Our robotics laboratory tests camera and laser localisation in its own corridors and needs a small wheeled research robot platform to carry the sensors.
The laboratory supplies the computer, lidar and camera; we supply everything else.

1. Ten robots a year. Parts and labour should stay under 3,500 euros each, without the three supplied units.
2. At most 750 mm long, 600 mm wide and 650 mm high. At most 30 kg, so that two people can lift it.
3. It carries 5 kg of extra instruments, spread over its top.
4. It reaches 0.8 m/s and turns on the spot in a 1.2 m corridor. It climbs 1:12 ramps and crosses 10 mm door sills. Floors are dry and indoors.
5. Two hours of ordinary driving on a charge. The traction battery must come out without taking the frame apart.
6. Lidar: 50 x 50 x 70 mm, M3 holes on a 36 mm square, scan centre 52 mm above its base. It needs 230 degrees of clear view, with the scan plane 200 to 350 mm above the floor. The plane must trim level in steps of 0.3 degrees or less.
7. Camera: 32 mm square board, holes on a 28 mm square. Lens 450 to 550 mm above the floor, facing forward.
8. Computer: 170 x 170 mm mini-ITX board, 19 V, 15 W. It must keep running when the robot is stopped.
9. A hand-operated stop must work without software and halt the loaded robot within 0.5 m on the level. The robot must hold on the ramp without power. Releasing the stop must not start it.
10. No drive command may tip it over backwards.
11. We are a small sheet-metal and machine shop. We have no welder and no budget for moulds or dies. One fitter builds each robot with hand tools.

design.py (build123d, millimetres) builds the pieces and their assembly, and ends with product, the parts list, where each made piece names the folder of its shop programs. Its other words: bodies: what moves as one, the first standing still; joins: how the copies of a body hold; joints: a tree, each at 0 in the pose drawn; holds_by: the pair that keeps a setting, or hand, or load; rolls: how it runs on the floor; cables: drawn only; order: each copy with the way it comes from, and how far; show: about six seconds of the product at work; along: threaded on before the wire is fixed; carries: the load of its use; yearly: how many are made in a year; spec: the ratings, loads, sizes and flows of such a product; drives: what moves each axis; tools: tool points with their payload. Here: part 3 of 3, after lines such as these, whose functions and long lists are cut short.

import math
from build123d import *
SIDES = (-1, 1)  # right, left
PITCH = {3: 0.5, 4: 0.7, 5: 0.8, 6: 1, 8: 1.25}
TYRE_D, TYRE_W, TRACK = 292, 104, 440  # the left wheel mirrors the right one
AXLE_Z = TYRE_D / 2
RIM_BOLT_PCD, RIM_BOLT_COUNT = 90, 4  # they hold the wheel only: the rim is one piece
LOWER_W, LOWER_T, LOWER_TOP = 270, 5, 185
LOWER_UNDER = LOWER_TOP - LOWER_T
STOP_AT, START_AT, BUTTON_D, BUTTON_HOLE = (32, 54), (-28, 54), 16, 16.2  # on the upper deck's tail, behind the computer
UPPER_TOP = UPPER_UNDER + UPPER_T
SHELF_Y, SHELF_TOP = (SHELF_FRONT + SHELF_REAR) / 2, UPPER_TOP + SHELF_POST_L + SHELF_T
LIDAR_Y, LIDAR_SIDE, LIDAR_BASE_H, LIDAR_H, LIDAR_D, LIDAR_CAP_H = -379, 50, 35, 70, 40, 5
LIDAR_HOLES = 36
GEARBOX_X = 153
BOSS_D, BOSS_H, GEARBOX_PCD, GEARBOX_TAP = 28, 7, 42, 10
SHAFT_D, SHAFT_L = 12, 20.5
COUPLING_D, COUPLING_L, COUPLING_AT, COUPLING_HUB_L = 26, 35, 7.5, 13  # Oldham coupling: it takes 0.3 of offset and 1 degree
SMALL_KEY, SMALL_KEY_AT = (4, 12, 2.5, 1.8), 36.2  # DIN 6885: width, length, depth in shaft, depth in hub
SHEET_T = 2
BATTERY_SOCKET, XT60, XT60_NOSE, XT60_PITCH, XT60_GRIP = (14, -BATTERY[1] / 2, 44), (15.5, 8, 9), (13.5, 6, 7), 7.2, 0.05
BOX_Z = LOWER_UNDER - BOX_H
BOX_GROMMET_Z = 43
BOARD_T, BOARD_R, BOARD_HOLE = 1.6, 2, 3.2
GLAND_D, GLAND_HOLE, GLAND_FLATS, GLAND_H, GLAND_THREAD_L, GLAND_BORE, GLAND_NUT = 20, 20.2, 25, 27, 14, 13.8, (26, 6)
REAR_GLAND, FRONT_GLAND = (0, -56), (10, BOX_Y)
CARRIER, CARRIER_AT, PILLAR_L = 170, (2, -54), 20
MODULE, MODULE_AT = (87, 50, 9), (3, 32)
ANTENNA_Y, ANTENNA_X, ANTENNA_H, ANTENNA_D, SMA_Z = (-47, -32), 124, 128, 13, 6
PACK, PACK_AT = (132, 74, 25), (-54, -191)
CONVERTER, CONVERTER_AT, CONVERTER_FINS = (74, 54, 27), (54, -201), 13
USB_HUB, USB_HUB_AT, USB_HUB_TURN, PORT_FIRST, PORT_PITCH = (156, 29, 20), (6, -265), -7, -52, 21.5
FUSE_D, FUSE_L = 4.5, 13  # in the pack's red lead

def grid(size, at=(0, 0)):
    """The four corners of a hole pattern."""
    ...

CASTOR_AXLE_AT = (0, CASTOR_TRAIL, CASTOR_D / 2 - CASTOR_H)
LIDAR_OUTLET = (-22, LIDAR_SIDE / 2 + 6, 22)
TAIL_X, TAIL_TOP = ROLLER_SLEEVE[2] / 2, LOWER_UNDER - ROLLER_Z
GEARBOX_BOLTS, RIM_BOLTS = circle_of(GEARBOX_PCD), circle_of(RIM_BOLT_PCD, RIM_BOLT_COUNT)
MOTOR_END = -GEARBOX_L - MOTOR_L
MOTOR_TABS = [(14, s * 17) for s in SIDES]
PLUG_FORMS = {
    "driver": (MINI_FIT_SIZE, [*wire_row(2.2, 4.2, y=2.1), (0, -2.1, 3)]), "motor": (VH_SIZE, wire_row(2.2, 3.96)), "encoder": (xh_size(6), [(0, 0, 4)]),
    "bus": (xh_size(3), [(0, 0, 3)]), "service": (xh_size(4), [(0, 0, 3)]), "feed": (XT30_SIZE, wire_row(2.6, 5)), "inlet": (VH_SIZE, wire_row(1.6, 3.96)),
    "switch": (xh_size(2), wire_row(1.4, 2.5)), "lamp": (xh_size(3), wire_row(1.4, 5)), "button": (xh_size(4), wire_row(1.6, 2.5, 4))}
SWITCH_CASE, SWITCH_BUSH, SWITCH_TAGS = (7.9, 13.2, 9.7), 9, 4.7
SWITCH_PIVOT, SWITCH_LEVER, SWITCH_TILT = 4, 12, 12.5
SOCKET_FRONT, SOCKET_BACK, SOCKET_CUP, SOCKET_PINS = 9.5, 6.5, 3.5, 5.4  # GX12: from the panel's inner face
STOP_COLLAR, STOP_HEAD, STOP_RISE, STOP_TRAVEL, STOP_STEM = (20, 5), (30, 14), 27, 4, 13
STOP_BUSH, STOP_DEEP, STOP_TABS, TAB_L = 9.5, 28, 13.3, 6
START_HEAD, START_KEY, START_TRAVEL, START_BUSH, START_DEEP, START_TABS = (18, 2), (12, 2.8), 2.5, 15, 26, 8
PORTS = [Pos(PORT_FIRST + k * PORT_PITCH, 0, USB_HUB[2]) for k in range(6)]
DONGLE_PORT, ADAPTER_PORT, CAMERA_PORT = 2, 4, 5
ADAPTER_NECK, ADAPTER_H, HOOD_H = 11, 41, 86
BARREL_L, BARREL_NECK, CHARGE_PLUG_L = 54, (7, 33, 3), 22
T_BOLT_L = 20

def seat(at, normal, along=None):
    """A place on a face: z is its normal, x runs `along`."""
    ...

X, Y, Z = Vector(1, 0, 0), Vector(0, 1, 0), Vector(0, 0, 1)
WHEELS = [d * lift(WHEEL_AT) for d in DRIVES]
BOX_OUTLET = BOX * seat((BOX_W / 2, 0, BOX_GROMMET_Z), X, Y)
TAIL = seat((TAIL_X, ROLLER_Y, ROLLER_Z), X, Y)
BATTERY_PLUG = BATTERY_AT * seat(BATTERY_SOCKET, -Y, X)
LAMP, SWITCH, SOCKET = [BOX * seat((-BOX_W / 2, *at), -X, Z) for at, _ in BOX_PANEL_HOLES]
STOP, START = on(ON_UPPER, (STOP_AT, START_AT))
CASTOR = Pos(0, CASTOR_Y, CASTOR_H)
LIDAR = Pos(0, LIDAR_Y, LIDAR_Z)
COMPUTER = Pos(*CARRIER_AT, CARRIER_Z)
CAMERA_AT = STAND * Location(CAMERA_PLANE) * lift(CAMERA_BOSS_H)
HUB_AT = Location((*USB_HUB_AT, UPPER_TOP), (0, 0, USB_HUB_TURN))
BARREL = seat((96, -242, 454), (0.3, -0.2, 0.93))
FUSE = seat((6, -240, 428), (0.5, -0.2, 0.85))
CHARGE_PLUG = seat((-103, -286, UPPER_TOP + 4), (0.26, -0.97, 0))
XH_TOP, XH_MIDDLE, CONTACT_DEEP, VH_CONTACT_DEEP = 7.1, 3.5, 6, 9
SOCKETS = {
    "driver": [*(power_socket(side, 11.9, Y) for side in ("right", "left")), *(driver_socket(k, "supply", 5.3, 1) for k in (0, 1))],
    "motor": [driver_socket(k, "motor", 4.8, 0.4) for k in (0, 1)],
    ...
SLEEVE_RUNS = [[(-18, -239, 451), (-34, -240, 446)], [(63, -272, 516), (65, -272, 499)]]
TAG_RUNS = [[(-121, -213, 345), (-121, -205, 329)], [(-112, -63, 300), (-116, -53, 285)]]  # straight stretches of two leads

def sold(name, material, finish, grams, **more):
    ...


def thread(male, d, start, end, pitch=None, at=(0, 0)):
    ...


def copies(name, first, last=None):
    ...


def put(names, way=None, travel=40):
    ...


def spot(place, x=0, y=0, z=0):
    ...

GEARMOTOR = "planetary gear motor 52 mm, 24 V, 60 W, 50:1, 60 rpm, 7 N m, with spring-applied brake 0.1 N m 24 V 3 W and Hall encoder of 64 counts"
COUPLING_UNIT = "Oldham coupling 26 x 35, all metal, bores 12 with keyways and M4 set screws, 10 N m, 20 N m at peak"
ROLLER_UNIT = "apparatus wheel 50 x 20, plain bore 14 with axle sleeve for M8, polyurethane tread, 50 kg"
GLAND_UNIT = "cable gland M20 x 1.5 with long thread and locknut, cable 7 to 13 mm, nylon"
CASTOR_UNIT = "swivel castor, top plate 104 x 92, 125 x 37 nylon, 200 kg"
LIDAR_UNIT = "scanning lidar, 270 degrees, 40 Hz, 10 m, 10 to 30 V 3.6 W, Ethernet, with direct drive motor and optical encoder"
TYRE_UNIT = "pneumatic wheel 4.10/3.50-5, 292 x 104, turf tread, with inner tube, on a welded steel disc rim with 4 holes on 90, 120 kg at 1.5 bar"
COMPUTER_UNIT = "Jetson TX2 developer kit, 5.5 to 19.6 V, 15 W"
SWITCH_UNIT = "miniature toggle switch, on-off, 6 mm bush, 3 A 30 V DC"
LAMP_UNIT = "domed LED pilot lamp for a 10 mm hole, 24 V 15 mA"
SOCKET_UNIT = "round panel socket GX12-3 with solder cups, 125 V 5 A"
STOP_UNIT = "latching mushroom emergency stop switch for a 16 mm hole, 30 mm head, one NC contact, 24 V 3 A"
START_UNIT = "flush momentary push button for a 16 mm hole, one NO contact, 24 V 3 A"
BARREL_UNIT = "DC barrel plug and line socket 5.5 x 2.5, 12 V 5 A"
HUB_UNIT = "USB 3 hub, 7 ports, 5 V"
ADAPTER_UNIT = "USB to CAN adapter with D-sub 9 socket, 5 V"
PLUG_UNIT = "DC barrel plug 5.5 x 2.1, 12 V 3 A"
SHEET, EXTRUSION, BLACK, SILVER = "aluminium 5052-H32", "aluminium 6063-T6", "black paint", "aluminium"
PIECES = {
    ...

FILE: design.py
    "T-bolt": sold("hammer head bolt M6 x 20 for profile 30, slot 8, steel, thread lock", "mild steel", "#c9c096 zinc steel", 8, threads=[thread(True, 6, 2, T_BOLT_L)]),
    "Slot nut": sold("hammer nut for profile 30, slot 8, M6, steel", "mild steel", "zinc steel", 3.2, threads=[thread(False, 6, 1.6, -4.2)]),
    "Flange nut": sold("flange nut M6, smooth, class 8, zinc plated, DIN 6923", "steel, class 8", "#c9c096 zinc steel", 3.8, threads=[thread(False, 6, 0, 6)]),
    "Slot screw": {"bought": "ISO7380 M6x12, thread lock", "finish": "zinc steel"}, "Panel screw": {"bought": "ISO7380 M6x10, thread lock"}, "Deck bolt": {"bought": "ISO7380 M6x16, thread lock", "finish": "blackened steel"},
    "Floor rail bolt": {"bought": "ISO4762 M6x45, thread lock", "finish": "zinc steel"}, "Post screw": {"bought": "ISO7380 M8x20, thread lock"},
    "Washer M6": {"bought": "ISO7089 M6"}, "Washer M8": {"bought": "ISO7089 M8"},
    "Castor bolt": {"bought": "ISO4762 M8x50", "finish": "zinc steel"}, "Castor nut": {"bought": "ISO7040 M8"}, "Lidar screw": {"bought": "ISO7380 M3x6, thread lock"},
    "Gearbox screw": {"bought": "ISO4762 M5x12, thread lock"}, "Housing screw": {"bought": "ISO4762 M6x16, thread lock"}, "Rim screw": {"bought": "ISO7380 M6x12, thread lock", "finish": "zinc steel"},
    "End screw": {"bought": "ISO7380 M8x20, thread lock", "finish": "zinc steel"}, "End washer": sold("hardened clamping washer DIN 6340 M8, 23 x 4", "steel C45", "zinc steel", 11),
    "Rail washer": sold("hardened clamping washer DIN 6340 M6, 17 x 3", "steel C45", "zinc steel", 4.6),
    "Tray screw": {"bought": "ISO7380 M4x6, thread lock"}, "Driver screw": {"bought": "ISO7380 M4x8, thread lock", "finish": "blackened steel"},
    "Board screw": {"bought": "ISO7380 M3x8, thread lock"}, "Power board screw": {"bought": "ISO7380 M3x10, thread lock"}, "Computer screw": {"bought": "ISO7380 M3x6, thread lock"}, "Cover screw": {"bought": "ISO7380 M3x5, thread lock", "finish": "blackened steel"},    "Driver spacer": sold("round spacer for M3, 6 x 3.2 x 4, aluminium", "aluminium", SILVER, 0.2), "Box spacer": sold("round spacer for M3, 6 x 3.2 x 6, aluminium", "aluminium", SILVER, 0.3),
    "Stand insert": {"bought": "INSERT M4x6"}, "Stand screw": {"bought": "ISO7380 M4x8, thread lock"}, "Shelf screw": {"bought": "ISO7380 M4x8, thread lock"}, "Foot screw": {"bought": "ISO7380 M3x8, thread lock"},
    "Camera screw": {"bought": "TAPPING 2.2x9.5", "finish": "blackened steel"},
    "Tail bolt": {"bought": "ISO4762 M8x40", "finish": "zinc steel"}, "Tail washer": {"bought": "ISO7089 M8"}, "Tail nut": {"bought": "ISO7040 M8"},
    "Tail roller": sold(ROLLER_UNIT, "PA6", "dark grey plastic", 32), "Tail roller sleeve": sold(ROLLER_UNIT, "mild steel", "zinc steel", 19),
    "Cable gland": sold(GLAND_UNIT, "PA6", "black plastic", 13, threads=[thread(True, GLAND_D, 0, -GLAND_THREAD_L, 1.5)]),
    "Cable gland nut": sold(GLAND_UNIT, "PA6", "black plastic", 2, threads=[thread(False, GLAND_D, 0, GLAND_NUT[1], 1.5)]),
    "Box grommet": sold("rubber grommet for a 20 mm hole, 20 x 15, 2 mm panel", "rubber", "black rubber", 1.9, flexible=True),
    "Castor plate": sold(CASTOR_UNIT, "zinc steel", "dark grey zinc steel", 310),
    "Castor fork": sold(CASTOR_UNIT, "zinc steel", "zinc steel", 400),
    "Castor wheel": sold(CASTOR_UNIT, "PA6", "#dcdcd2 plastic", 305),
    "Lidar base": sold(LIDAR_UNIT, "aluminium A380", "#2b2f36 paint", 90, threads=[thread(False, 3, 0, 6, at=p) for p in grid((LIDAR_HOLES,) * 2)]),
    "Lidar window": sold(LIDAR_UNIT, "PC", "#17130f plastic", 8),
    "Lidar cap": sold(LIDAR_UNIT, "PC", "#ff8a38 plastic", 7),
    "Lidar rotor": sold(LIDAR_UNIT, "PC", "black plastic", 20),
    "Lidar mirror": sold(LIDAR_UNIT, "glass", "chrome", 1),
    "Lidar outlet": sold(LIDAR_UNIT, "PVC", "#b4b4ae plastic", 5),
    "Gearbox": sold(GEARMOTOR, "steel", "steel", 680, threads=[thread(False, 5, 0, -GEARBOX_TAP, at=p) for p in GEARBOX_BOLTS]),
    "Wheel motor": sold(GEARMOTOR, "zinc steel", "black paint", 760),
    "Wheel brake": sold(GEARMOTOR, "steel", "zinc steel", 80),
    "Wheel encoder": sold(GEARMOTOR, "PA6", "black plastic", 12),
    "Gearbox shaft": sold(GEARMOTOR, "steel C45", "steel", 28),
    "Coupling hub": sold(COUPLING_UNIT, "steel C45", "blackened steel", 43,
                         threads=[{"male": False, "d": 4, "pitch": PITCH[4], "from": [0, SHAFT_D / 2 + SMALL_KEY[3], COUPLING_HUB_L / 2], "to": [0, COUPLING_D / 2, COUPLING_HUB_L / 2]}]),
    "Coupling disc": sold(COUPLING_UNIT, "ductile iron", "dark grey steel", 26),
    "Coupling screw": {"bought": "ISO4026 M4x5, thread lock"},
    "Bearing inner ring": {"bought": "BEARING 6203"}, "Bearing outer ring": {"bought": "BEARING 6203"},
    "Circlip": sold("bore circlip DIN 472 40 x 1.75, groove 42.5 x 1.85", "spring steel", "blackened spring steel", 5, flexible=True),
    "Coupling key": sold("parallel key DIN6885 A 4 x 4 x 12, steel C45", "steel C45", "bright steel", 1.4),
    "Hub key": sold("parallel key DIN6885 A 5 x 5 x 14, steel C45", "steel C45", "bright steel", 2.5),
    "Rim": sold(TYRE_UNIT, "steel DC01", "#d4d7da paint", 900),
    "Tyre": sold(TYRE_UNIT, "rubber NR", "black rubber", 1150),
    "Inner tube": sold(TYRE_UNIT, "butyl rubber", "black rubber", 200, flexible=True),
    "Traction battery": sold("lithium-ion battery 25.2 V 10 Ah with protection board, thermistor and XT60 socket, 30 A", "cells in an ABS case", "black plastic", 2100),
    "Battery plug": sold("XT60 plug, 30 A", "PA6", "yellow plastic", 4),
    "Feed plug": sold("XT30 plug, 15 A, 30 A at peak", "PA6", "yellow plastic", 1.5),
    "Driver plug": sold("Mini-Fit Jr plug, 4 ways, 9 A, contacts for 0.25 and 1 mm2", "PA66", "#efe6cf plastic", 2),
    **{f"{job} plug": sold("JST VH plug, 2 ways, 10 A, contacts for 0.33 to 1.25 mm2", "PA66", "#efe6cf plastic", 0.8) for job in ("Motor", "Inlet")},
    **{f"{job} plug": sold(f"JST XH plug, {ways} ways, 3 A, contacts for 0.08 to 0.33 mm2", "PA66", "#efe6cf plastic", 0.15 * ways)
       for job, ways in (("Encoder", 6), ("Bus", 3), ("Service", 4), ("Switch", 2), ("Lamp", 3), ("Button", 4))},
    "Main switch": sold(SWITCH_UNIT, "brass", "nickel plated", 4, threads=[thread(True, 6, -1.5, SWITCH_BUSH - SHEET_T, 0.75)]),
    "Main switch lever": sold(SWITCH_UNIT, "brass", "chrome", 0.8),
    "Main switch nut": sold(SWITCH_UNIT, "brass", "nickel plated", 0.4, threads=[thread(False, 6, 0, 2, 0.75)]),
    "Pilot lamp": sold(LAMP_UNIT, "PC", "#a0284b plastic", 8, threads=[thread(True, 10, 0, -20, 0.75)]),
    "Pilot lamp nut": sold(LAMP_UNIT, "brass", "nickel", 1.2, threads=[thread(False, 10, 0, 2, 0.75)]),
    "Charge socket": sold(SOCKET_UNIT, "zinc alloy, nickel plated", "nickel", 6, threads=[thread(True, 12, -SHEET_T, SOCKET_FRONT - SHEET_T, 1)]),
    "Charge socket nut": sold(SOCKET_UNIT, "brass", "nickel", 1, threads=[thread(False, 12, 0, 2, 1)]),
    "Stop button": sold(STOP_UNIT, "PA6", "yellow plastic", 5, threads=[thread(True, BUTTON_D, -0.5, -STOP_BUSH, 1)]),
    "Stop button head": sold(STOP_UNIT, "PA6", "red plastic", 6),
    "Stop button nut": sold(STOP_UNIT, "PA6", "black plastic", 1.5, threads=[thread(False, BUTTON_D, 0, 4, 1)]),
    "Stop button contacts": sold(STOP_UNIT, "PA6", "black plastic", 5),
    "Start button": sold(START_UNIT, "stainless steel 304", "stainless steel", 13.7, threads=[thread(True, BUTTON_D, 0, -START_BUSH, 1)]),
    "Start button key": sold(START_UNIT, "stainless steel 304", "stainless steel", 2.3),
    "Start button nut": sold(START_UNIT, "brass", "nickel", 2.4, threads=[thread(False, BUTTON_D, 0, 3, 1)]),
    "Pillar": sold("male-female hexagon standoff M3 x 20 + 6, 5.5 across flats, brass", "brass", "#c9c096 brass", 4.5, threads=[thread(True, 3, 0, -6), thread(False, 3, PILLAR_L, PILLAR_L - 6)]),
    "Computer carrier": sold(COMPUTER_UNIT, "FR4", "#45402f plastic", 130),
    "Computer headers": sold(COMPUTER_UNIT, "PBT", "black plastic", 25),
    "Computer sockets": sold(COMPUTER_UNIT, "stainless steel 304", "nickel", 25),
    "Computer contacts": sold(COMPUTER_UNIT, "brass", "#b8a468 brass", 20),
    "GPU module": sold(COMPUTER_UNIT, "aluminium", "dark grey paint", 85),
    "Heat sink": sold(COMPUTER_UNIT, "aluminium 6063-T6", SILVER, 75),
    "Heat sink fan": sold(COMPUTER_UNIT, "PBT", "black plastic", 15),
    "Antenna": sold("rod antenna 2.4 and 5 GHz, RP-SMA, hinged", "TPE", "black plastic", 16,
                    threads=[{"male": False, "d": 6.35, "pitch": 0.7, "from": [CARRIER / 2 + 10 - ANTENNA_X, 0, 0], "to": [CARRIER / 2 + 17 - ANTENNA_X, 0, 0]}]),
    "Camera": sold("USB board camera 32 x 32 with M12 lens, 5 V 1 W", "FR4", "black plastic", 14),
    "Computer battery": sold("lithium-ion pack 11.1 V 9.8 Ah with protection board and thermistor, 6 A", "cells in a PVC sleeve", "#0a78e0 plastic", 420),
    "Converter": sold("step-up converter 12 V to 19 V, 3 A, potted in a ribbed case", "aluminium A380", SILVER, 190),
    "USB hub": sold(HUB_UNIT, "aluminium", "#c8cac8 paint", 95),
    "USB hub ports": sold(HUB_UNIT, "PBT", "black plastic", 3),
    "Serial dongle": sold("USB to serial plug adapter, 3.3 V", "ABS", "#3f8fc0 plastic", 6),
    "Camera plug": sold("moulded USB-A plug of the camera lead, 5 V", "PVC", "black plastic", 7),
    "CAN adapter neck": sold(ADAPTER_UNIT, "PVC", "black plastic", 6),
    "CAN adapter": sold(ADAPTER_UNIT, "PVC", "#1c64d2 plastic", 20),
    "CAN plug": sold("D-sub 9 plug with hood", "ABS", "#bcc6d6 plastic", 18),
    "Supply plug": sold(BARREL_UNIT, "PVC", "black plastic", 8), "Supply plug ring": sold(BARREL_UNIT, "brass", "nickel", 1),
    "Charge plug": sold(PLUG_UNIT, "PVC", "black plastic", 3),
    "Charge plug barrel": sold(PLUG_UNIT, "brass", "nickel", 1),

    "Pack fuse": sold("axial cartridge fuse 5 A, 3.6 x 10, in shrink sleeve", "glass in a PVC sleeve", "black plastic", 0.6),
    "Cable sleeve": sold("slip-on marker sleeve for cables of 3 to 4 mm, 14 long", "PVC", "#d6d63c plastic", 0.2, flexible=True),
    "Cable tag": sold("self-adhesive flag label for cables, 26 x 18", "PET", "white plastic", 0.2, flexible=True),
}
PIECES["Computer contacts"]["threads"] = [{"male": True, "d": 6.35, "pitch": 0.7, "from": [CARRIER / 2 + 6, y, BOARD_T + SMA_Z - 1], "to": [CARRIER / 2 + 16, y, BOARD_T + SMA_Z - 1]} for y in ANTENNA_Y]


def rim_screws(k):
    return copies("Rim screw", RIM_BOLT_COUNT * (k - 1) + 1, RIM_BOLT_COUNT * k)


def wheel_body(k):
    one = ("Gearbox shaft", "Coupling disc", "Axle", "Coupling key", "Hub key", "Axle spacer", "Wheel hub", "Rim", "Tyre", "Inner tube", "End washer", "End screw")
    two = ("Coupling hub", "Coupling screw", "Bearing inner ring")
    return [f"{n}-{k}" for n in one] + [copy for n in two for copy in copies(n, 2 * k - 1, 2 * k)] + rim_screws(k)


def drive_steps(k):
    """One drive unit is built on the bench and bolted under the deck."""
    out = SIDES[k - 1] * X
    bearings = [[f"Bearing inner ring-{n}", f"Bearing outer ring-{n}"] for n in (2 * k - 1, 2 * k)]
    return [
        {"group": f"axle {k}", "steps": [
            put([f"Axle-{k}"]), put(bearings[0], -out), put([f"Bearing spacer-{k}"], out, 60), put(bearings[1], out, 50),
            put([f"Coupling key-{k}"], Z, 15), put([f"Coupling hub-{2 * k}"], -out), put([f"Coupling screw-{2 * k}"], Z, 15)]},
        {"group": f"drive {k}", "steps": [
            put([f"Drive bracket-{k}"]), put([f"{n}-{k}" for n in ("Gearbox", "Wheel motor", "Wheel brake", "Wheel encoder", "Gearbox shaft")], -out, 120),
            put(copies("Gearbox screw", 4 * k - 3, 4 * k), out), put([f"Coupling hub-{2 * k - 1}"], out), put([f"Coupling screw-{2 * k - 1}"], Z, 15), put([f"Coupling disc-{k}"], out),
            put([f"Bearing housing-{k}"], out), put(copies("Housing screw", 4 * k - 3, 4 * k), -out, 30),
            put([f"@axle {k}"], out, 90), put([f"Circlip-{k}"], out), put([f"Axle spacer-{k}"], out), put([f"Hub key-{k}"], Z, 50)]},
        put([f"@drive {k}"], -Z, 90), put(copies("Deck bolt", 4 * k - 1, 4 * k + 2), Z, 30), put(copies("Flange nut", 4 * k + 22, 4 * k + 25), -Z, 80)]


def rail_steps(k):
    """A side rail gets its plates and brackets on the bench; the T-bolts for the posts hang in the plates and are tightened once it is down."""
    out = SIDES[k - 1] * X
    on_rail, hanging = range(4 * k - 3, 4 * k + 1), range(4 * k + 5, 4 * k + 9)
    return [
        {"group": f"rail {k}", "steps": [
            put([f"Side rail-{k}"]), put([f"T-bolt-{n}" for n in on_rail] + [f"Slot nut-{n}" for n in (k + 6, k + 8)] + copies("Slot nut", 3 * k + 12, 3 * k + 14), Y, 500),
            put(copies("T plate", 2 * k - 1, 2 * k), out, 30), put([f"T-bolt-{n}" for n in hanging], -out, 30), put([f"Flange nut-{n}" for n in (*on_rail, *hanging)], out, 30),
            put([f"Corner bracket-{n}" for n in (k + 2, k + 4)], -out), put([f"Slot screw-{n}" for n in (k + 6, k + 8)], -out)]},
        put([f"@rail {k}"], Z, 80)]


def driver_steps(k):
    return [
        {"group": f"driver {k}", "steps": [
            put([f"Driver base-{k}"]), put(copies("Driver spacer", 4 * k - 3, 4 * k), Z), put([f"Driver board-{k}"], Z), put(copies("Board screw", 4 * k - 3, 4 * k), Z),
            put([f"Driver cover-{k}"], Z), put(copies("Cover screw", 2 * k - 1, 2 * k), Z)]},
        put([f"@driver {k}"], Z, 60), put(copies("Driver screw", 4 * k - 3, 4 * k), Z)]


def wheel_steps(k):
    out = SIDES[k - 1] * X
    return [
        {"group": f"wheel {k}", "steps": [put([f"Wheel hub-{k}"]), put([f"{n}-{k}" for n in ("Rim", "Tyre", "Inner tube")], out, 100), put(rim_screws(k), out, 70)]},
        put([f"@wheel {k}"], out, 110), put([f"End washer-{k}"], out), put([f"End screw-{k}"], out, 50)]


COMPUTER_PARTS = [f"{n}-1" for n in ("Computer carrier", "Computer headers", "Computer sockets", "Computer contacts", "GPU module", "Heat sink", "Heat sink fan")]
ORDER = [
    put(["Lower deck-1"]), put(copies("Cable gland", 1, 2), Z, 20), put(copies("Cable gland nut", 1, 2), -Z, 20),
    *driver_steps(1), *driver_steps(2),
    # the T-bolts for the posts hang in the corner plates, and their nuts are tightened once the posts have come down over them
    {"group": "floor rail", "steps": [
        put(["Floor rail-1"]), put(["Slot nut-1", "T-bolt-21"], -X, 70), put(["Slot nut-2", "T-bolt-22"], X, 70),
        put(copies("Corner plate", 1, 2), -Y, 25), put(copies("T-bolt", 17, 20), Y, 30), put(copies("Flange nut", 17, 22), -Y, 25),
        put(copies("Corner bracket", 1, 2), -Y), put(copies("Slot screw", 1, 2), -Y)]},
    put(["@floor rail"], Z, 130), put(["Rail washer-1"], Z), put(["Floor rail bolt-1"], Z, 60), put(copies("Deck bolt", 1, 2), Z, 60), put(copies("Flange nut", 23, 25), -Z, 20),
    put(copies("Post", 1, 4), Z, 130), put(copies("Post screw", 1, 4), -Z, 30),
    {"group": "lidar", "steps": [put(["Lidar riser-1"]), put([f"Lidar {n}-1" for n in ("base", "window", "cap", "rotor", "mirror", "outlet")], Z), put(copies("Lidar screw", 1, 4), -Z, 50)]},
    put(["@lidar"], Z), put(copies("Washer M8", 1, 4), Z), put(copies("Castor bolt", 1, 4), Z, 120),
    put(["Castor shim-2"], -Z, 50), put(["Castor shim-1"], -Z, 50), put(["Castor spacer-1"], -Z, 50),
    put(["Castor plate-1", "Castor fork-1", "Castor wheel-1"], -Z), put(copies("Castor nut", 1, 4), -Z, 30),
    *drive_steps(1), *drive_steps(2),
    {"group": "tail", "steps": [
        put(["Tail arm-1"]), put(["Tail roller-1", "Tail roller sleeve-1"], -X), put(["Tail washer-1"], -X), put(["Tail bolt-1"], -X, 50), put(["Tail nut-1"], X)]},
    put(["@tail"], -Z), put(copies("Deck bolt", 11, 12), Z, 30), put(copies("Flange nut", 34, 35), -Z, 30),
    {"group": "switch box", "steps": [
        put(["Switch box-1"]), put(["Box grommet-1"], X, 15),
        {"put": ["Main switch-1", "Main switch lever-1"], "path": [[9.5, 0, 0], [0, 1.5, 0], [12, 0, 0]]}, put(["Main switch nut-1"], -X),
        put(["Pilot lamp-1"], -X), put(["Pilot lamp nut-1"], X, 30), put(["Charge socket-1"], X, 30), put(["Charge socket nut-1"], -X),
        put(copies("Box spacer", 1, 4), Z, 70), put(["Power board-1"], Z, 70), put(copies("Power board screw", 1, 4), Z, 70),
        put(copies("Driver plug", 1, 2) + [f"{job} plug-1" for job in ("Feed", "Inlet", "Switch", "Lamp", "Button")], Z, 50)]},
    put(["@switch box"], -Z, 90), put(copies("Tray screw", 5, 8), -Z, 70),
    put(["Battery pad-1"], -Z), {"group": "battery", "steps": [put(["Battery tray-1"]), put(["Traction battery-1"], Z, 100)]},
    put(["@battery"], -Z, 100), put(copies("Tray screw", 1, 4), -Z, 90),
    put(copies("Driver plug", 3, 4) + copies("Motor plug", 1, 2) + copies("Encoder plug", 1, 2), Y, 15),
    put(copies("Bus plug", 1, 3) + ["Service plug-1"], -Y, 15), {"put": copies("Encoder plug", 3, 4), "path": [[0, -12, 0], [0, 0, -120]]},
    # the panel's nuts hang on their screws and go down the posts' slots with it
    {"group": "rear panel", "steps": [put(["Rear panel-1"]), put(copies("Panel screw", 1, 4), Y), put(copies("Slot nut", 11, 14), -Y)]},
    put(["@rear panel"], Z, 110),
    *rail_steps(1), *rail_steps(2),
    {"group": "front rail", "steps": [put(["Cross rail-1"]), put(copies("Slot nut", 3, 4), X, 170)]}, put(["@front rail"], Z), put(copies("Slot screw", 3, 4), Y),
    {"group": "rear rail", "steps": [put(["Cross rail-2"]), put(copies("Slot nut", 5, 6), X, 170)]}, put(["@rear rail"], Z), put(copies("Slot screw", 5, 6), -Y),
    {"group": "camera", "steps": [put(["Camera stand-1"]), put(copies("Stand insert", 1, 2), -Z, 15), put(["Camera-1"], -Y), put(copies("Camera screw", 1, 4), -Y)]},
    {"group": "upper deck", "steps": [
        put(["Upper deck-1"]), put(copies("Shelf post", 1, 4), Z), put(copies("Shelf screw", 1, 4), -Z), put(["Camera foot-1"], Z), put(copies("Foot screw", 1, 2), -Z), put(["@camera"], Z), put(copies("Stand screw", 1, 2), -Z),
        put(["Stop button-1", "Stop button head-1"], Z), put(["Stop button nut-1"], -Z), put(["Stop button contacts-1"], -Z),
        put(["Start button-1", "Start button key-1"], Z), put(["Start button nut-1"], -Z)]},
    put(["@upper deck"], Z), put(copies("Washer M6", 1, 6), Z), put(copies("Slot screw", 11, 16), Z),
    put(copies("Pillar", 1, 4), Z), put(COMPUTER_PARTS, Z), put(copies("Computer screw", 1, 4), Z), put(copies("Antenna", 1, 2), X),
    put(["Computer battery-1"], Z), put(["Converter-1"], Z), put(["USB hub-1", "USB hub ports-1"], Z),
    put(["Serial dongle-1", "Camera plug-1"], Z), put(["CAN adapter neck-1", "CAN adapter-1"], Z), put(["CAN plug-1"], Z),
    put(["Pack fuse-1"], Z), put(["Supply plug-1", "Supply plug ring-1"], Z, 80), put(["Charge plug-1", "Charge plug barrel-1"], Z),
    {"put": copies("Cable tag", 1, 2), "in_place": "wound"}, {"put": copies("Cable sleeve", 1, 2), "in_place": "threaded"},
    put(["Shelf-1"], Z), put(copies("Shelf screw", 5, 8), Z),
    *wheel_steps(1), *wheel_steps(2), put(["Battery plug-1"], -Y, 15),
]

JOINS = [
    *[[f"Bearing inner ring-{n}", f"Axle-{(n + 1) // 2}", "press"] for n in range(1, 5)],
    *[[f"Stand insert-{n}", "Camera stand-1", "press"] for n in (1, 2)],  # knurled, and melted in
    ["Battery pad-1", "Lower deck-1", "glue"],  # by its adhesive back
    *[[f"{n}-1", "Upper deck-1", "glue"] for n in ("Computer battery", "Converter", "USB hub")],  # double-sided tape that peels off again
    *[[f"{n}-1", "USB hub-1", "press"] for n in ("Serial dongle", "Camera plug", "CAN adapter neck")],  # plugged in, held by the sockets' springs
    ["CAN plug-1", "CAN adapter-1", "press"], ["Battery plug-1", "Traction battery-1", "press"],  # plugged in, held by their contacts
]


def position(q):
    return q.position if isinstance(q, Axis) else Vector(q)


def lead(d, finish, first, points, last):
    """A cable that leaves along `first`, sweeps through the points and arrives along `last`; an Axis among them gives its way there."""
    p = [position(q) for q in points]
    ways = [Vector(first), *((b - a) / (b - a).length ** 2 + (c - b) / (c - b).length ** 2 for a, b, c in zip(p, p[1:], p[2:])), Vector(last)]
    ways = [q.direction if isinstance(q, Axis) else w for q, w in zip(points, ways)]
    return {"d": d, "finish": f"{finish} rubber", "through": [["chassis", [round(v, 2) for v in q], [round(v, 3) for v in w.normalized()]] for q, w in zip(p, ways)]}


def poles(at, across):
    """The two terminals of a plug."""
    return [[Vector(at) + s * Vector(across) / 2] for s in SIDES]


def twin(d, finishes, first, starts, run, ends, last):
    """Two wires that run side by side, twist as far as their terminals ask, and part for them."""
    p = [position(q) for q in (starts[0][-1], *run, ends[0][0])]
    ways = [(c - a).normalized() for a, c in zip(p, p[2:])]
    sides = [position(starts[1][-1]) - p[0]]
    for way in ways:
        sides.append((sides[-1] - way * sides[-1].dot(way)).normalized())
    goal = position(ends[1][0]) - p[-1]
    twist = math.degrees(math.atan2(ways[-1].dot(sides[-1].cross(goal)), sides[-1].dot(goal)))
    offsets = [side.rotate(Axis((0, 0, 0), way), twist * k / len(run)) * d / 2 for k, (side, way) in enumerate(zip(sides[1:], ways), 1)]
    return [lead(d, finish, first, [*start, *(q + s * o for q, o in zip(p[1:], offsets)), *end], last) for s, finish, start, end in zip(SIDES, finishes, starts, ends)]


def coil(place, radii, rise):
    """Spare cable in loose turns, four points to a turn."""
    return [spot(place * Rot(0, 0, 90 * k), x=r, z=z) for k, (r, z) in enumerate(zip(radii, rise))]


def straight(a, b):
    return [Axis(q, Vector(b) - a) for q in (a, b)]


def out_of(kind, k=0, deep=CONTACT_DEEP):
    """For each lead of a plug: from its contact to the plug's back."""
    size, wires = PLUG_FORMS[kind]
    return [straight(spot(SOCKETS[kind][k], x, y, -deep), spot(SOCKETS[kind][k], x, y, size[2])) for x, y, _ in wires]


def into(kind, k=0, deep=CONTACT_DEEP):
    return [straight(b.position, a.position) for a, b in out_of(kind, k, deep)]


def up_front(u, v, spread=1.3):
    """Out of the switch box and up through the front gland, at the place u, v in the bundle."""
    (x, y), z, mouth = FRONT_GLAND, BOX_Z + BOX_GROMMET_Z, LOWER_TOP - GLAND_THREAD_L
    return [Axis(spot(BOX_OUTLET, spread * u, v, -SHEET_T / 2), X), Axis((x + z - mouth, y + u, z + v), X), *straight((x - v, y + u, mouth), (x - v, y + u, LOWER_TOP + GLAND_H))]


def down_rear(u, v):
    return straight(*[(REAR_GLAND[0] + u, REAR_GLAND[1] + v, z) for z in (LOWER_TOP + GLAND_H, LOWER_UNDER - GLAND_NUT[1])])


def motor_tails(s):
    tab = s * (GEARBOX_X + MOTOR_END - 4)
    return [[*down_rear(s * 1.1, 1.6), (s * 3, -50.5, 165.5), (s * 11, -40, 163), (tab, -MOTOR_TABS[0][0] - 1, AXLE_Z + MOTOR_TABS[1][1])],
            [*down_rear(s * 3.3, 1.5), (s * 9, -53, 158), (s * 16, -42, 137), (tab, -MOTOR_TABS[0][0] - 1, AXLE_Z + MOTOR_TABS[0][1])]]


def encoder_tail(k):
    s = SIDES[k]
    return [*down_rear(s * 2, -1.4), (s * 3.5, -51, 154), *into("encoder", k + 2, 0)[0]]


def button_pair(first, run, place, deep, pitch):
    """Two of the four wires from the power board to the buttons."""
    starts = [[*out_of("button")[n], (-43 - 2.3 * n, -225.5, 146.5 + 0.6 * n), (-32 - 1.5 * n, -213 + n, 153.5), *up_front(1.7 * (n - 1.5), -3.1)] for n in (first, first + 1)]
    return twin(1.6, ("black", "black"), Z, starts, run, poles(spot(place, z=-deep - TAB_L + 1), pitch * X), Z)


# Rails
#   25.2 V (29.4 V full), 13 A at peak, traction battery: 15 A blade fuse, then relay K1 (16 A), after a precharge, to both drivers; 1.5 mm2 from the battery, 1 mm2 to each driver
#   25.2 V ON, 0.15 A, behind a 2 A fuse and the main switch: pilot lamp and both drivers' controllers, which stay alive through a stop; 0.25 mm2
#   25.2 V RUN, 0.3 A, from ON through the stop button (NC) and the start button with its holding relay: K1's coil, both brakes and both bridges' enable; 0.25 mm2
#     the stop button or the main switch drops all three, and only the start button brings them back
#   29.4 V charging, 2 A, GX12 socket: diode and 3 A fuse to the battery; 0.5 mm2
#   12 V, 5 V and 3.3 V, 0.1 A in all behind a 0.5 A fuse, made from ON on each driver board: gates, encoder, controller and bus
#   11.1 V, 6 A, blue pack: 5 A fuse, then to the converter through the barrel plug, which is its isolator; 1 mm2
#   19 V, 3 A, converter: computer (15 W, 0.75 mm2) and lidar (3.6 W, grey lead)
#   5 V, 0.9 A, the computer's USB port: hub, camera, CAN adapter, serial dongle
# Loads and inputs
#   wheel motors, 3.3 A rated and 6.5 A peak: the H-bridge of each side's driver, red and black 1 mm2 through the rear gland
#   wheel brakes, 0.13 A, and wheel encoders: the brake output and a timer input of the same driver, grey six-core lead through the rear gland
#   drivers: red and black supply, and ON and RUN in a black two-core lead, through the front gland; each measures battery, supply and RUN and reports them
#   drivers' bus: CAN from the adapter to the right driver and on to the left one; service lead from the dongle to the right one
#   lidar with its own motor driver and encoder: grey Ethernet lead to the computer
#   camera: USB lead to the hub; fan: the computer's own header; stop and start buttons: a black pair each through the front gland
# On each board no plug fits the socket of another job. The plugs at the computer are left out, and a lead of several cores is one cable
SUPPLY = ("red", "black")
CABLES = [
    # battery and switch box
    *twin(2.6, SUPPLY, -Y, [[*(spot(BATTERY_PLUG, s * XT60_PITCH / 2, 0, z) for z in (-XT60_NOSE[2], XT60[2])), (11 + 1.6 * s, -184, 143), (-1 + s, -198 - s, 151),
                             Axis(spot(BOX_OUTLET, -1.4 * s, -5.6, -SHEET_T / 2), -X)] for s in SIDES],
          [(-36, -200, 154), (-50, -199.5, 153), (-64, -193, 156), (-66, -181, 162), (-56, -176.5, 165), (-46.5, -177, 158)], into("feed"), -Z),
    *twin(1.4, SUPPLY, X, poles(spot(LAMP, z=-22), -4 * Y), [(-104.5, -173, 141), (-101.5, -176.5, 147), (-96, -181, 146)], into("lamp"), -Z),
    *twin(1.4, SUPPLY, X, poles(spot(SWITCH, 0, -SWITCH_TAGS / 2, -15.5), SWITCH_TAGS * Y), [(-109, -197, 139.5), (-102, -197, 146), (-96, -197, 144.5)], into("switch"), -Z),
    *twin(1.6, SUPPLY, X, poles(spot(SOCKET, SOCKET_PINS / 4, 0, 1 - SHEET_T - SOCKET_BACK - SOCKET_CUP), -4.7 * Y), [(-111, -227, 143), (-103, -222, 152), (-95.5, -217.5, 152)], into("inlet"), -Z),
    # stop and start buttons
    *button_pair(0, [(14, -207, 234), (-4, -213, 266), (-45, -206, 290), (-88, -178, 312), (-98, -135, 314), (-80, -92, 332), (-36, -76, 345), (10, -62, 325), (28, -30, 282), (32, 14, 264),
                     (32, 45, 286), (*STOP_AT, 322)], STOP, STOP_DEEP, STOP_TABS),
    *button_pair(2, [(16, -198, 234), (8, -180, 282), (-28, -150, 338), (-70, -130, 362), (-92, -100, 352), (-74, -56, 312), (-44, -24, 276), (-30, 14, 264), (-28, 45, 286), (*START_AT, 322)],
                 START, START_DEEP, START_TABS),
    # supply of the drivers, each with its ON and RUN lead
    *twin(2.2, SUPPLY, Z, [[*tail, *up_front(u, 1.6)] for tail, u in zip(out_of("driver", 0), (-3.3, -1.1))],
          [(3, -201, 240), (-32, -190, 305), (-75, -182, 355), (-101, -160, 358), (-106, -128, 326), (-106, -100, 297), (-105, -64, 272), (-103, -38, 250), (-98, -37, 220), (-94, -60, 204)],
          into("driver", 2)[:2], -Y),
    *twin(2.2, SUPPLY, Z, [[*tail, *up_front(u, 1.6)] for tail, u in zip(out_of("driver", 1), (1.1, 3.3))],
          [(3, -191, 245), (-22, -165, 310), (-66, -128, 350), (-84, -85, 345), (-55, -52, 300), (10, -38, 262), (50, -38, 222), (60, -60, 204)], into("driver", 3)[:2], -Y),
    lead(3, "black", Z, [*out_of("driver", 0)[2], Axis((-29.5, -207, 160.8), X), *up_front(-1.5, -1, 3.6), (11, -204, 238), (-20, -200, 284), (-64, -166, 318), (-90, -114, 312), (-97, -56, 286), (-96, -30, 252), (-93, -31, 214),
                         (-94, -58, 198.5), *into("driver", 2)[2]], -Y),
    lead(3, "black", Z, [*out_of("driver", 1)[2], Axis((-29.5, -194.3, 160.8), (1, -0.2, 0)), *up_front(1.5, -1, 3.6), (11, -195, 238), (-8, -166, 286), (-40, -116, 310), (-34, -66, 292), (8, -32, 256), (50, -31, 216),
                         (60, -58, 198.5), *into("driver", 3)[2]], -Y),
    # motors, brakes and encoders
    *twin(2.2, SUPPLY, Y, out_of("motor", 0, VH_CONTACT_DEEP), [(-80, -70, 202), (-81, -54, 220), (-88, -54, 262), (-94, -82, 312), (-88, -122, 338), (-60, -146, 312), (-34, -108, 274), (-12, -66, 250), (-3, -54.5, 228)],
          motor_tails(-1), Y),
    *twin(2.2, SUPPLY, Y, out_of("motor", 1, VH_CONTACT_DEEP), [(73, -70, 202), (66, -53, 215), (44, -47, 238), (17, -50, 243), (3.5, -54, 227)], motor_tails(1), Y),
    lead(4, "grey", Y, [*out_of("encoder", 0)[0], (-64, -72, 202), (-64, -59, 222), (-76, -68, 266), (-98, -112, 284), (-102, -160, 286), (-76, -182, 272), (-42, -142, 254), (-18, -90, 246), (-4, -62, 231),
                        *encoder_tail(0)], Y),
    lead(4, "grey", Y, [*out_of("encoder", 1)[0], (89, -70, 202), (79, -54, 224), (48, -57, 250), (18, -59, 251), (3.5, -58, 230), *encoder_tail(1)], Y),
    # bus and service leads
    lead(3, "black", Z, [spot(HUB_AT * PORTS[ADAPTER_PORT], z=HOOD_H), (42, -267, 526), (52, -258, 535), (63, -245, 526), (62, -238, 503), (44, -238, 478), (12, -237, 460), *straight(*SLEEVE_RUNS[0]),
                         (-58, -240, 439.5), (-89, -241, 428), (-118, -240, 417), (-135, -234, 404), (-129, -225, 372), *TAG_RUNS[0], (-114, -196, 295), (-92, -222, 250), (-79, -238, 220), (-77, -222, 201),
                         *into("bus", 0)[0]], Y),
    lead(3, "black", -Y, [*out_of("bus", 1)[0], (-59, -219, 198.5), (-40, -234, 196), (0, -238, 192), (50, -236, 195), (72, -221, 198.5), *into("bus", 2)[0]], Y),
    lead(3, "black", Z, [spot(HUB_AT * PORTS[DONGLE_PORT], z=30), (-9, -258, 471), (-25, -242, 467), (-48, -232, 451), (-84, -231, 438), (-118, -231, 421), (-135, -220, 404), (-134, -200, 374),
                         (-116, -150, 358), (-108, -90, 332), *TAG_RUNS[1], (-121, -44, 268),
                         *coil(seat((-126, -70, 236), (-0.87, -0.5, 0), (-0.5, 0.87, 0)), (30, 30, 29, 29, 26, 25, 23, 23, 19, 19, 19), range(-6, 5))[1:],
                         (-117, -100, 272), (-110, -140, 286), (-108, -190, 262), (-100, -234, 232), (-92, -226, 203), *into("service")[0]], Y),
    # lidar
    lead(4, "light grey", -X, [spot(LIDAR, *LIDAR_OUTLET[:2], LIDAR_OUTLET[2] - 4), (-38, -342, 245), (-54, -322, 245), (-64, -297, 245), (-67, -267, 247), (-70, -232, 258), (-82, -196, 282), (-86, -150, 300),
                               (-60, -108, 322), (20, -100, 352), (105, -80, 356), (132, -65, 370), (141, -55, 394), (132, -51, 414), (112, -50, 428), spot(COMPUTER, CARRIER / 2, 4, 6)], -X),
    lead(3.5, "light grey", -X, [spot(LIDAR, *LIDAR_OUTLET[:2], LIDAR_OUTLET[2] + 4), (-36, -341, 253), (-40, -320, 253), (-22, -296, 254), (0, -262, 262), (24, -226, 300), (66, -212, 348), (120, -210, 366),
                                 (139, -210, 398), (126, -210, 421), (CONVERTER_AT[0] + CONVERTER[0] / 2, -210, 420)], -X),
    # upper deck
    lead(4, "black", Y, [spot(CAMERA_AT, z=-5), (0, -350, 495), (8, -342, 472), (22, -338, 446), (38, -349, 428),
                         *coil(Location((8, -356, UPPER_TOP), (180, 0, 30)), (39, 35, 32, 35, 42, 41, 37, 40, 47, 47), (-13, -15, -17, -17, -7, -12, -14, -12, -3.5, -3.5)),
                         (-35, -366, 412), (-32, -328, 420), (-20, -299, 434), (-13, -284, 453), (-3, -277, 474), (13, -272, 500), (23, -274, 519), (38, -275, 533), (55, -274, 530), *straight(*SLEEVE_RUNS[1]),
                         spot(HUB_AT * PORTS[CAMERA_PORT], z=28)], -Z),
    lead(3.5, "black", HUB_AT.x_axis.direction, [spot(HUB_AT, USB_HUB[0] / 2, 0, USB_HUB[2] / 2), (102, -274, 416), (117, -255, 411), (120, -215, 410), (117, -150, 411), (121, -98, 412.5), (122, -78, 420),
                                                 (108, -69, 432), spot(COMPUTER, CARRIER / 2, -15, 5)], -X),
    lead(2.2, "red", -Y, [(0, PACK_AT[1] - PACK[1] / 2, 418), spot(FUSE)], FUSE.z_axis.direction),
    *twin(2.2, SUPPLY, (0.3, -0.6, 0.7), [[spot(FUSE, z=FUSE_L)], [(7, PACK_AT[1] - PACK[1] / 2, 415), (12, -238, 427), (17, -242, 438)]], [(24, -243, 453), (50, -243, 481), (68, -245, 503), (80, -247, 526), (99, -251, 541), (118, -257, 537)],
          poles(spot(BARREL, z=BARREL_L), 2.2 * Y), -BARREL.z_axis.direction),
    lead(3, "black", -BARREL.z_axis.direction, [spot(BARREL), (91, -244, 438), (82, -243, 423), (76, CONVERTER_AT[1] - CONVERTER[1] / 2, 418)], Y),
    *twin(1.8, ("blue", "green"), X, poles((CONVERTER_AT[0] + CONVERTER[0] / 2, -221, 425), 3 * Y), [(106, -226, 440), (108, -238, 480), (106, -241, 512), (101, -228, 522), (100, -203, 499), (101, -178, 469), (106, -148, 445), (101, -129, 436)],
          poles(spot(COMPUTER, CARRIER / 2, -72, 7), 2 * Z), -X),
    *[lead(1.2, "black", X, [spot(COMPUTER, MODULE_AT[0] + MODULE[0] / 2, 12 + 4 * k, 6), spot(COMPUTER, 56 + 3 * k, 2, 10), spot(COMPUTER, 59 + 3 * k, y + 12, 14),
                             *[spot(COMPUTER, CARRIER / 2 + x, y, BOARD_T + SMA_Z - 1) for x in (-14, -9, 17)]], X)
      for k, y in enumerate(ANTENNA_Y)],  # aerial leads
    lead(3, "black", -Y, [(-90, PACK_AT[1] - PACK[1] / 2, 417), (-98, -248, 411), (-105, -268, 411), spot(CHARGE_PLUG)], CHARGE_PLUG.z_axis.direction),
]

product = {
    "name": "Research mobile robot platform",
    "yearly": 10,
    "pieces": PIECES,
    "bodies": {"chassis": [], "right wheel": wheel_body(1), "left wheel": wheel_body(2), "castor fork": ["Castor fork-1"], "castor wheel": ["Castor wheel-1"],
               "lidar rotor": ["Lidar rotor-1", "Lidar mirror-1"], "switch lever": ["Main switch lever-1"], "stop head": ["Stop button head-1"],
               "start key": ["Start button key-1"], "tail roller": ["Tail roller-1"]},
    "joins": JOINS,
    "joints": [
        {"name": "right wheel", "type": "hinge", "on": "chassis", "moves": "right wheel", "at": spot(WHEELS[0]), "axis": [1, 0, 0]},
        {"name": "left wheel", "type": "hinge", "on": "chassis", "moves": "left wheel", "at": spot(WHEELS[1]), "axis": [1, 0, 0]},
        {"name": "castor swivel", "type": "hinge", "on": "chassis", "moves": "castor fork", "at": spot(CASTOR), "axis": [0, 0, 1]},
        {"name": "castor wheel", "type": "hinge", "on": "castor fork", "moves": "castor wheel", "at": spot(CASTOR, *CASTOR_AXLE_AT), "axis": [1, 0, 0]},
        {"name": "lidar scan", "type": "hinge", "on": "chassis", "moves": "lidar rotor", "at": spot(LIDAR, z=LIDAR_BASE_H), "axis": [0, 0, 1]},
        {"name": "main switch", "type": "hinge", "on": "chassis", "moves": "switch lever", "at": spot(SWITCH, z=SWITCH_PIVOT), "axis": [0, 0, -1],
         "range": [0, 2 * SWITCH_TILT], "holds_by": ["Main switch lever-1", "Main switch-1"]},
        {"name": "stop button", "type": "slide", "on": "chassis", "moves": "stop head", "at": spot(STOP), "axis": [0, 0, -1],
         "range": [0, STOP_TRAVEL], "holds_by": ["Stop button head-1", "Stop button-1"]},  # it latches, and a twist lets it go
        {"name": "start button", "type": "slide", "on": "chassis", "moves": "start key", "at": spot(START), "axis": [0, 0, -1],
         "range": [0, START_TRAVEL], "holds_by": ["Start button key-1", "Start button-1"]},  # its own spring lifts it
        {"name": "tail roller", "type": "hinge", "on": "chassis", "moves": "tail roller", "at": spot(TAIL, z=-TAIL_X), "axis": [1, 0, 0]},
    ],
    "drives": [
        # 0.19 N m x 50 x 0.75, twice that at the drivers' 6.5 A limit, which can lift the nose onto the tail roller
        *[{"joint": f"{side} wheel", "by": [f"Gearbox-{k}", f"Gearbox shaft-{k}"], "rated": 7, "peak": 14, "speed": 360, "brake": True} for k, side in ((1, "right"), (2, "left"))],
        {"joint": "lidar scan", "by": ["Lidar base-1", "Lidar rotor-1"], "rated": 0.002, "peak": 0.005, "speed": 14400, "brake": False},  # the lidar's own motor; torques estimated
    ],
    "rolls": {"along": [0, -1, 0], "wheels": [["right wheel", "Tyre-1"], ["left wheel", "Tyre-2"], ["castor wheel", "Castor wheel-1"]]},
    "tools": [{"on": "Shelf-1", "at": [0, SHELF_Y, SHELF_TOP], "payload_kg": 5}],  # spread over the shelf
    "carries": [{"on": ["Shelf-1"], "newtons": 50}],
    "cables": CABLES,
    "order": ORDER,
    "show": [
        {"move": {"roll": 600, "lidar scan": 1440}, "seconds": 2.5},
        {"move": {"roll": 520, "castor swivel": 180, "lidar scan": 2160}, "seconds": 1},
        {"move": {"roll": 0, "lidar scan": 3600}, "seconds": 2.5},
    ],
    "spec": {"size": [TRACK + TYRE_W, 637, 563], "volts": 25.2, "watts": 180, "run_hours": 2,  # watts with both motors at their rating; hours in ordinary driving
             "grams": 22400},
}
